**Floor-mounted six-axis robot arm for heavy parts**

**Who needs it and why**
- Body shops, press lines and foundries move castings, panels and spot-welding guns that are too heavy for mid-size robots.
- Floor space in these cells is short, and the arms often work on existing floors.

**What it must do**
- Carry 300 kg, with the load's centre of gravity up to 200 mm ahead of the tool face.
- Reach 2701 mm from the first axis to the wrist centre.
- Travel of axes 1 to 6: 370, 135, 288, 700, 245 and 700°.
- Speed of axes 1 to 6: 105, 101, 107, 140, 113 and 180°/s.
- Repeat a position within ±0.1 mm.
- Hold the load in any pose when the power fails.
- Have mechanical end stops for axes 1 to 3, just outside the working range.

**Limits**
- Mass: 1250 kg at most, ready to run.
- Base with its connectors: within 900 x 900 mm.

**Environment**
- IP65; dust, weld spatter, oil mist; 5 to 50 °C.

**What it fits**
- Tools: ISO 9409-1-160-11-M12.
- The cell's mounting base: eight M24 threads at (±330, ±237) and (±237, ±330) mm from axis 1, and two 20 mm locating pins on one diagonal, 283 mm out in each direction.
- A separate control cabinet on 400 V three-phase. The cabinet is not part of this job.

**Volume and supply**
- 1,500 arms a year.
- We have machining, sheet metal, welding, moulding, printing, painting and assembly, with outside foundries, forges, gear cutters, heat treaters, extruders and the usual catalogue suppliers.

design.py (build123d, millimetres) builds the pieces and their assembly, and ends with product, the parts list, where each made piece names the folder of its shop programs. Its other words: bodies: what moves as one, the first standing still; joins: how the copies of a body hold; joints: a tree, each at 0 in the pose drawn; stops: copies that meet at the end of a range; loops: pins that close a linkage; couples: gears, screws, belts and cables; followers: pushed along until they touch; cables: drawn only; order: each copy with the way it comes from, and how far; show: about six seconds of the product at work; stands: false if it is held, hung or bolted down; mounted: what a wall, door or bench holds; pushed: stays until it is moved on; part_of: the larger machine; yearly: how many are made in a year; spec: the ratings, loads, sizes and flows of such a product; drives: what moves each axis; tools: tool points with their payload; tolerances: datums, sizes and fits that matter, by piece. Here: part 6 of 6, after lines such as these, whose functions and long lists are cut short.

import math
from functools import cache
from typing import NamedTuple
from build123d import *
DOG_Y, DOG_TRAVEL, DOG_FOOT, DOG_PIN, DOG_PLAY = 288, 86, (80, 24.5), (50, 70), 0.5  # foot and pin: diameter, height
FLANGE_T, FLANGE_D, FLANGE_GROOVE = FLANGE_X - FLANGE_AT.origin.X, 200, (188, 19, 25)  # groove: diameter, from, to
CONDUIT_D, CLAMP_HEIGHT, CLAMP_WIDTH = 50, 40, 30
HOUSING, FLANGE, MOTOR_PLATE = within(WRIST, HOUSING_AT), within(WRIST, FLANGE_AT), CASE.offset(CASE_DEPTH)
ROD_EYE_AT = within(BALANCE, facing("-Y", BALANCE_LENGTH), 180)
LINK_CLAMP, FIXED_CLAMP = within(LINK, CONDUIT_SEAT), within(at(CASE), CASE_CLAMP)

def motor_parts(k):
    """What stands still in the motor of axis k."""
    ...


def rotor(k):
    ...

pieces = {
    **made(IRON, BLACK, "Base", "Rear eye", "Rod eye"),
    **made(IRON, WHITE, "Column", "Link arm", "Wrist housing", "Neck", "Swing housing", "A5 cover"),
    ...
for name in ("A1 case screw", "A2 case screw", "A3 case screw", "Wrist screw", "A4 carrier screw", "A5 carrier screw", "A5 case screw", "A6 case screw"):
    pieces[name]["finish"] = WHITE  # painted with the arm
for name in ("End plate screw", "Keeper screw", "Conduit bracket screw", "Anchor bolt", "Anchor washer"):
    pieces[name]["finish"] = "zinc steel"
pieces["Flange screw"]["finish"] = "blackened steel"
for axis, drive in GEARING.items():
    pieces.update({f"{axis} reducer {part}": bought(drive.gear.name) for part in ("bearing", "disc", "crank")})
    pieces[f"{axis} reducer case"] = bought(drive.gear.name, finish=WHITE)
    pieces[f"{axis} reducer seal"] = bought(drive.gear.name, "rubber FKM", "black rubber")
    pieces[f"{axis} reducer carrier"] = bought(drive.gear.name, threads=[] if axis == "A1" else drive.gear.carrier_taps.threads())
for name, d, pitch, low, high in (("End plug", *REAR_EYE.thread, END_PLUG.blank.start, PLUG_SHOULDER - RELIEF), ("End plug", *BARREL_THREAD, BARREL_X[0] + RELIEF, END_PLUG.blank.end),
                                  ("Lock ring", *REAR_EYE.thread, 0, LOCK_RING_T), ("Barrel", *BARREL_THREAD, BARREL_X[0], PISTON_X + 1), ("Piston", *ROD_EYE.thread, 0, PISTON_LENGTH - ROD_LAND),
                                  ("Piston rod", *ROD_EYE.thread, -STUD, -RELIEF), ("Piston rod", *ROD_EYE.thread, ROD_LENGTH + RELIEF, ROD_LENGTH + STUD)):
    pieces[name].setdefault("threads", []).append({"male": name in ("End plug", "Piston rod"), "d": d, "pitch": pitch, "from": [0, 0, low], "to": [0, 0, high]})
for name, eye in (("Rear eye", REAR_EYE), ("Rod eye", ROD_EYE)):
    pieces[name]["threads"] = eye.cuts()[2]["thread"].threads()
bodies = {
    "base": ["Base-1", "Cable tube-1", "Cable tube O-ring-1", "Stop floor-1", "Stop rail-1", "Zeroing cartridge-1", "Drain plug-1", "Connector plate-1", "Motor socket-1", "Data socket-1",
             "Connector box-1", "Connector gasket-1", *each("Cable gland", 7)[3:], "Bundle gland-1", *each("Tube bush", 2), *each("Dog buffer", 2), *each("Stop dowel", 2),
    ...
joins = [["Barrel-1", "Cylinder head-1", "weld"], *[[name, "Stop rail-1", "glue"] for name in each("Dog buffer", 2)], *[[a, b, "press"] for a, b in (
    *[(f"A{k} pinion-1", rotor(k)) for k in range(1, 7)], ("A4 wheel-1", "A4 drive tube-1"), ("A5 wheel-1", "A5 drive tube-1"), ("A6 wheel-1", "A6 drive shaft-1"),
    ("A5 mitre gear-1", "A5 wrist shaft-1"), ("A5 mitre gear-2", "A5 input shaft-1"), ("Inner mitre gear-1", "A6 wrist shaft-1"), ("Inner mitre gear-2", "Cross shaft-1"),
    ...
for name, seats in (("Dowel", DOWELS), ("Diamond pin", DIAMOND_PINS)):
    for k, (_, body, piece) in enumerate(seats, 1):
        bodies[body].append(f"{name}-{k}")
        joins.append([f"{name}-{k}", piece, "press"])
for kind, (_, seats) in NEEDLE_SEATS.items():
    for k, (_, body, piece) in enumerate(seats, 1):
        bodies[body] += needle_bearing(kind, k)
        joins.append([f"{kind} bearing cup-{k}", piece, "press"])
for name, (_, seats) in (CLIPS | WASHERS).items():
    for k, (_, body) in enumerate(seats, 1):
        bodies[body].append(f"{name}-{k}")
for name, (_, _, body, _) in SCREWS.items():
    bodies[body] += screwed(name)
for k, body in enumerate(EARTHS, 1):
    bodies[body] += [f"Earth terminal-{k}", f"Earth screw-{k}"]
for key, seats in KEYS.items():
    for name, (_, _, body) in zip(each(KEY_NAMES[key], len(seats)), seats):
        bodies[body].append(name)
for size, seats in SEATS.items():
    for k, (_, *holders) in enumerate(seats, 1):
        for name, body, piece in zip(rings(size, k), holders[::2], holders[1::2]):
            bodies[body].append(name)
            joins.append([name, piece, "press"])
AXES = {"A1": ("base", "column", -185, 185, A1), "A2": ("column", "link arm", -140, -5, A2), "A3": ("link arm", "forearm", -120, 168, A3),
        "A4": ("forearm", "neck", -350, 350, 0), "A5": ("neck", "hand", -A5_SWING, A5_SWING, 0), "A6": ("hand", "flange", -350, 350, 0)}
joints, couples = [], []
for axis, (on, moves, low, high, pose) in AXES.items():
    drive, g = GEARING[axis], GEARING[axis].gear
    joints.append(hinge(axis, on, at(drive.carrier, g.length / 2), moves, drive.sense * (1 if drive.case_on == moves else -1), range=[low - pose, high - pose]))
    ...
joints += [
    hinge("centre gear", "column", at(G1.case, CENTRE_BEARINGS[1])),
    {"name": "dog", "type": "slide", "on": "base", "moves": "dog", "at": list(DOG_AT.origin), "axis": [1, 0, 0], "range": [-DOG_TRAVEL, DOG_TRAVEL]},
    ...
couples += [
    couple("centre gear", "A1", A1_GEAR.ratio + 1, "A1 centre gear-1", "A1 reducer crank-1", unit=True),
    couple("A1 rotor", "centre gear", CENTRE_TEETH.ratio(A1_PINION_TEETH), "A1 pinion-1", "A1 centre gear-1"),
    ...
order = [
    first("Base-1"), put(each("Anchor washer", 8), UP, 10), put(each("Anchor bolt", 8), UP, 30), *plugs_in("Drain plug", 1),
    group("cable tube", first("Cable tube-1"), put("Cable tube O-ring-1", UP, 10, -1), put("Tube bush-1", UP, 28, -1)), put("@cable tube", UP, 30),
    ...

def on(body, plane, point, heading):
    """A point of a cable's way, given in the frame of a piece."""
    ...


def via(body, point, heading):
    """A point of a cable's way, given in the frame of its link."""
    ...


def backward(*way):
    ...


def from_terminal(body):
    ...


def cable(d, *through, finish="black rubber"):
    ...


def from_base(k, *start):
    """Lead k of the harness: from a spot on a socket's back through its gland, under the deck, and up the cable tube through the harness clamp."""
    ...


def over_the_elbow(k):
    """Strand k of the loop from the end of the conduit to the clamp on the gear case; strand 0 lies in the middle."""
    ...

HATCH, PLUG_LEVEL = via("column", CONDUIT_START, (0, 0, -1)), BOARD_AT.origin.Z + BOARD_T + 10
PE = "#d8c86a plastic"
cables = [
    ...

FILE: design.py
    cable(5, *from_base(3, 2, -40), via("column", (2, -52, 690), (-0.3, -0.7, 0.6)), via("column", (-120, -102, 712), (-1, 0, 0)), via("column", (-208, -94, 704), (-1, 0.5, 0)),
          *backward(from_terminal("column")), finish=PE),
    cable(5, from_terminal("column"), via("column", (-227, -58, 672), (0, 0, -1)), via("column", (-246, -52, 610), (-0.5, 0.1, -1)), HATCH, finish=PE),
    cable(5, from_terminal("link arm"), via("link arm", (-56, -232, 1095), (-1, 0, 0.1)), via("link arm", (-92, -232, 1126), (-0.5, 0, 0.85)), via("link arm", (-88, -246, 1154), (0.8, -0.5, 0.1)),
          *backward(on("link arm", LINK_CLAMP, (CLAMP_WIDTH / 2, 10, CLAMP_HEIGHT - 14), (1, 0, 0)))),
    cable(5, *over_the_elbow(2), via("forearm", (-205, 150, 240), (0, -1, -0.2)), via("forearm", (-150, 118, 236), (1, 0, 0)), via("forearm", (-20, 140, 200), (1, 0, -0.6))),
    cable(5, via("forearm", (-20, 140, 200), (1, 0, -0.6)), via("forearm", (130, 190, 130), (0.8, 0.2, -0.6)), via("forearm", (206, 180, 30), (0.3, -0.6, -0.8)), via("forearm", (234, 70, -18), (0.1, -1, 0.1)),
          *backward(from_terminal("forearm")), finish=PE)]

product = {
    "name": "Six-axis heavy payload arm, 300 kg, 2701 mm",
    "yearly": 1500,
    "pieces": pieces,
    "bodies": bodies,
    "joins": joins,
    "joints": joints,
    "loops": [{"between": ["rod", "link arm"], "at": list(ROD_EYE_AT.origin), "axis": list(ROD_EYE_AT.z_dir)}],
    "couples": couples,
    "followers": [{"joint": "dog", "between": ["Stop dog-1", "A1 reducer case-1"], "pushed": True}],
    "stops": [{"joint": "dog", "at": way * DOG_TRAVEL, "between": ["Stop dog-1", f"Dog buffer-{k}"]} for k, way in enumerate((-1, 1), 1)],
    # Rated: the motor's torque x the ratio (258, 260, 250, 223, 218, 151) x 0.85 (0.8 in the wrist), or the reducer's rating where that is less.
    "drives": [{"joint": f"A{k}", "by": [motor_parts(k)[1], rotor(k)], "rated": rated, "peak": peak, "speed": speed, "brake": True, **({"with": f"A{k - 1}"} if k > 4 else {})}
               for k, (rated, peak, speed) in enumerate(((4900, 12000, 105), (7000, 15500, 101), (6100, 12000, 107), (1850, 4000, 140), (1800, 4000, 113), (1100, 2000, 180)), 1)],
    "tools": [{"on": "Tool flange-1", "at": list(FLANGE.offset(FLANGE_T).origin), "payload_kg": 300}],
    "cables": cables,
    "order": order,
    "tolerances": {"together": [["Stop rail", "Stop floor"], ["Stop floor", "Base"], ["Stop rail", "Base"]]},
    "show": [{"move": {"A1": -40, "A2": 55, "A3": 5, "A5": 44}, "seconds": 1.4},
             {"move": {"A1": -40, "A2": 10, "A3": -15, "A4": 90, "A5": -65, "A6": 180}, "seconds": 1.4},
             {"move": {"A1": 70, "A2": 62, "A3": -12, "A4": 0, "A5": 54, "A6": -90}, "seconds": 1.8},
             {"move": {axis: 0 for axis in AXES}, "seconds": 1.5}],
    "stands": False,
    "mounted": ["Base-1"],
    "part_of": "robot cell, whose mounting base takes the anchor bolts",
    "spec": {"grams": 1100000, "volts": 400, "ip": 65, "mates": [["Tool flange-1", "PCD 160"]],
             "loads": [{"on": "Tool flange-1", "newtons": 2943, "way": [0, 0, -1]}, {"in": "Barrel-1", "bar": 350}]}}
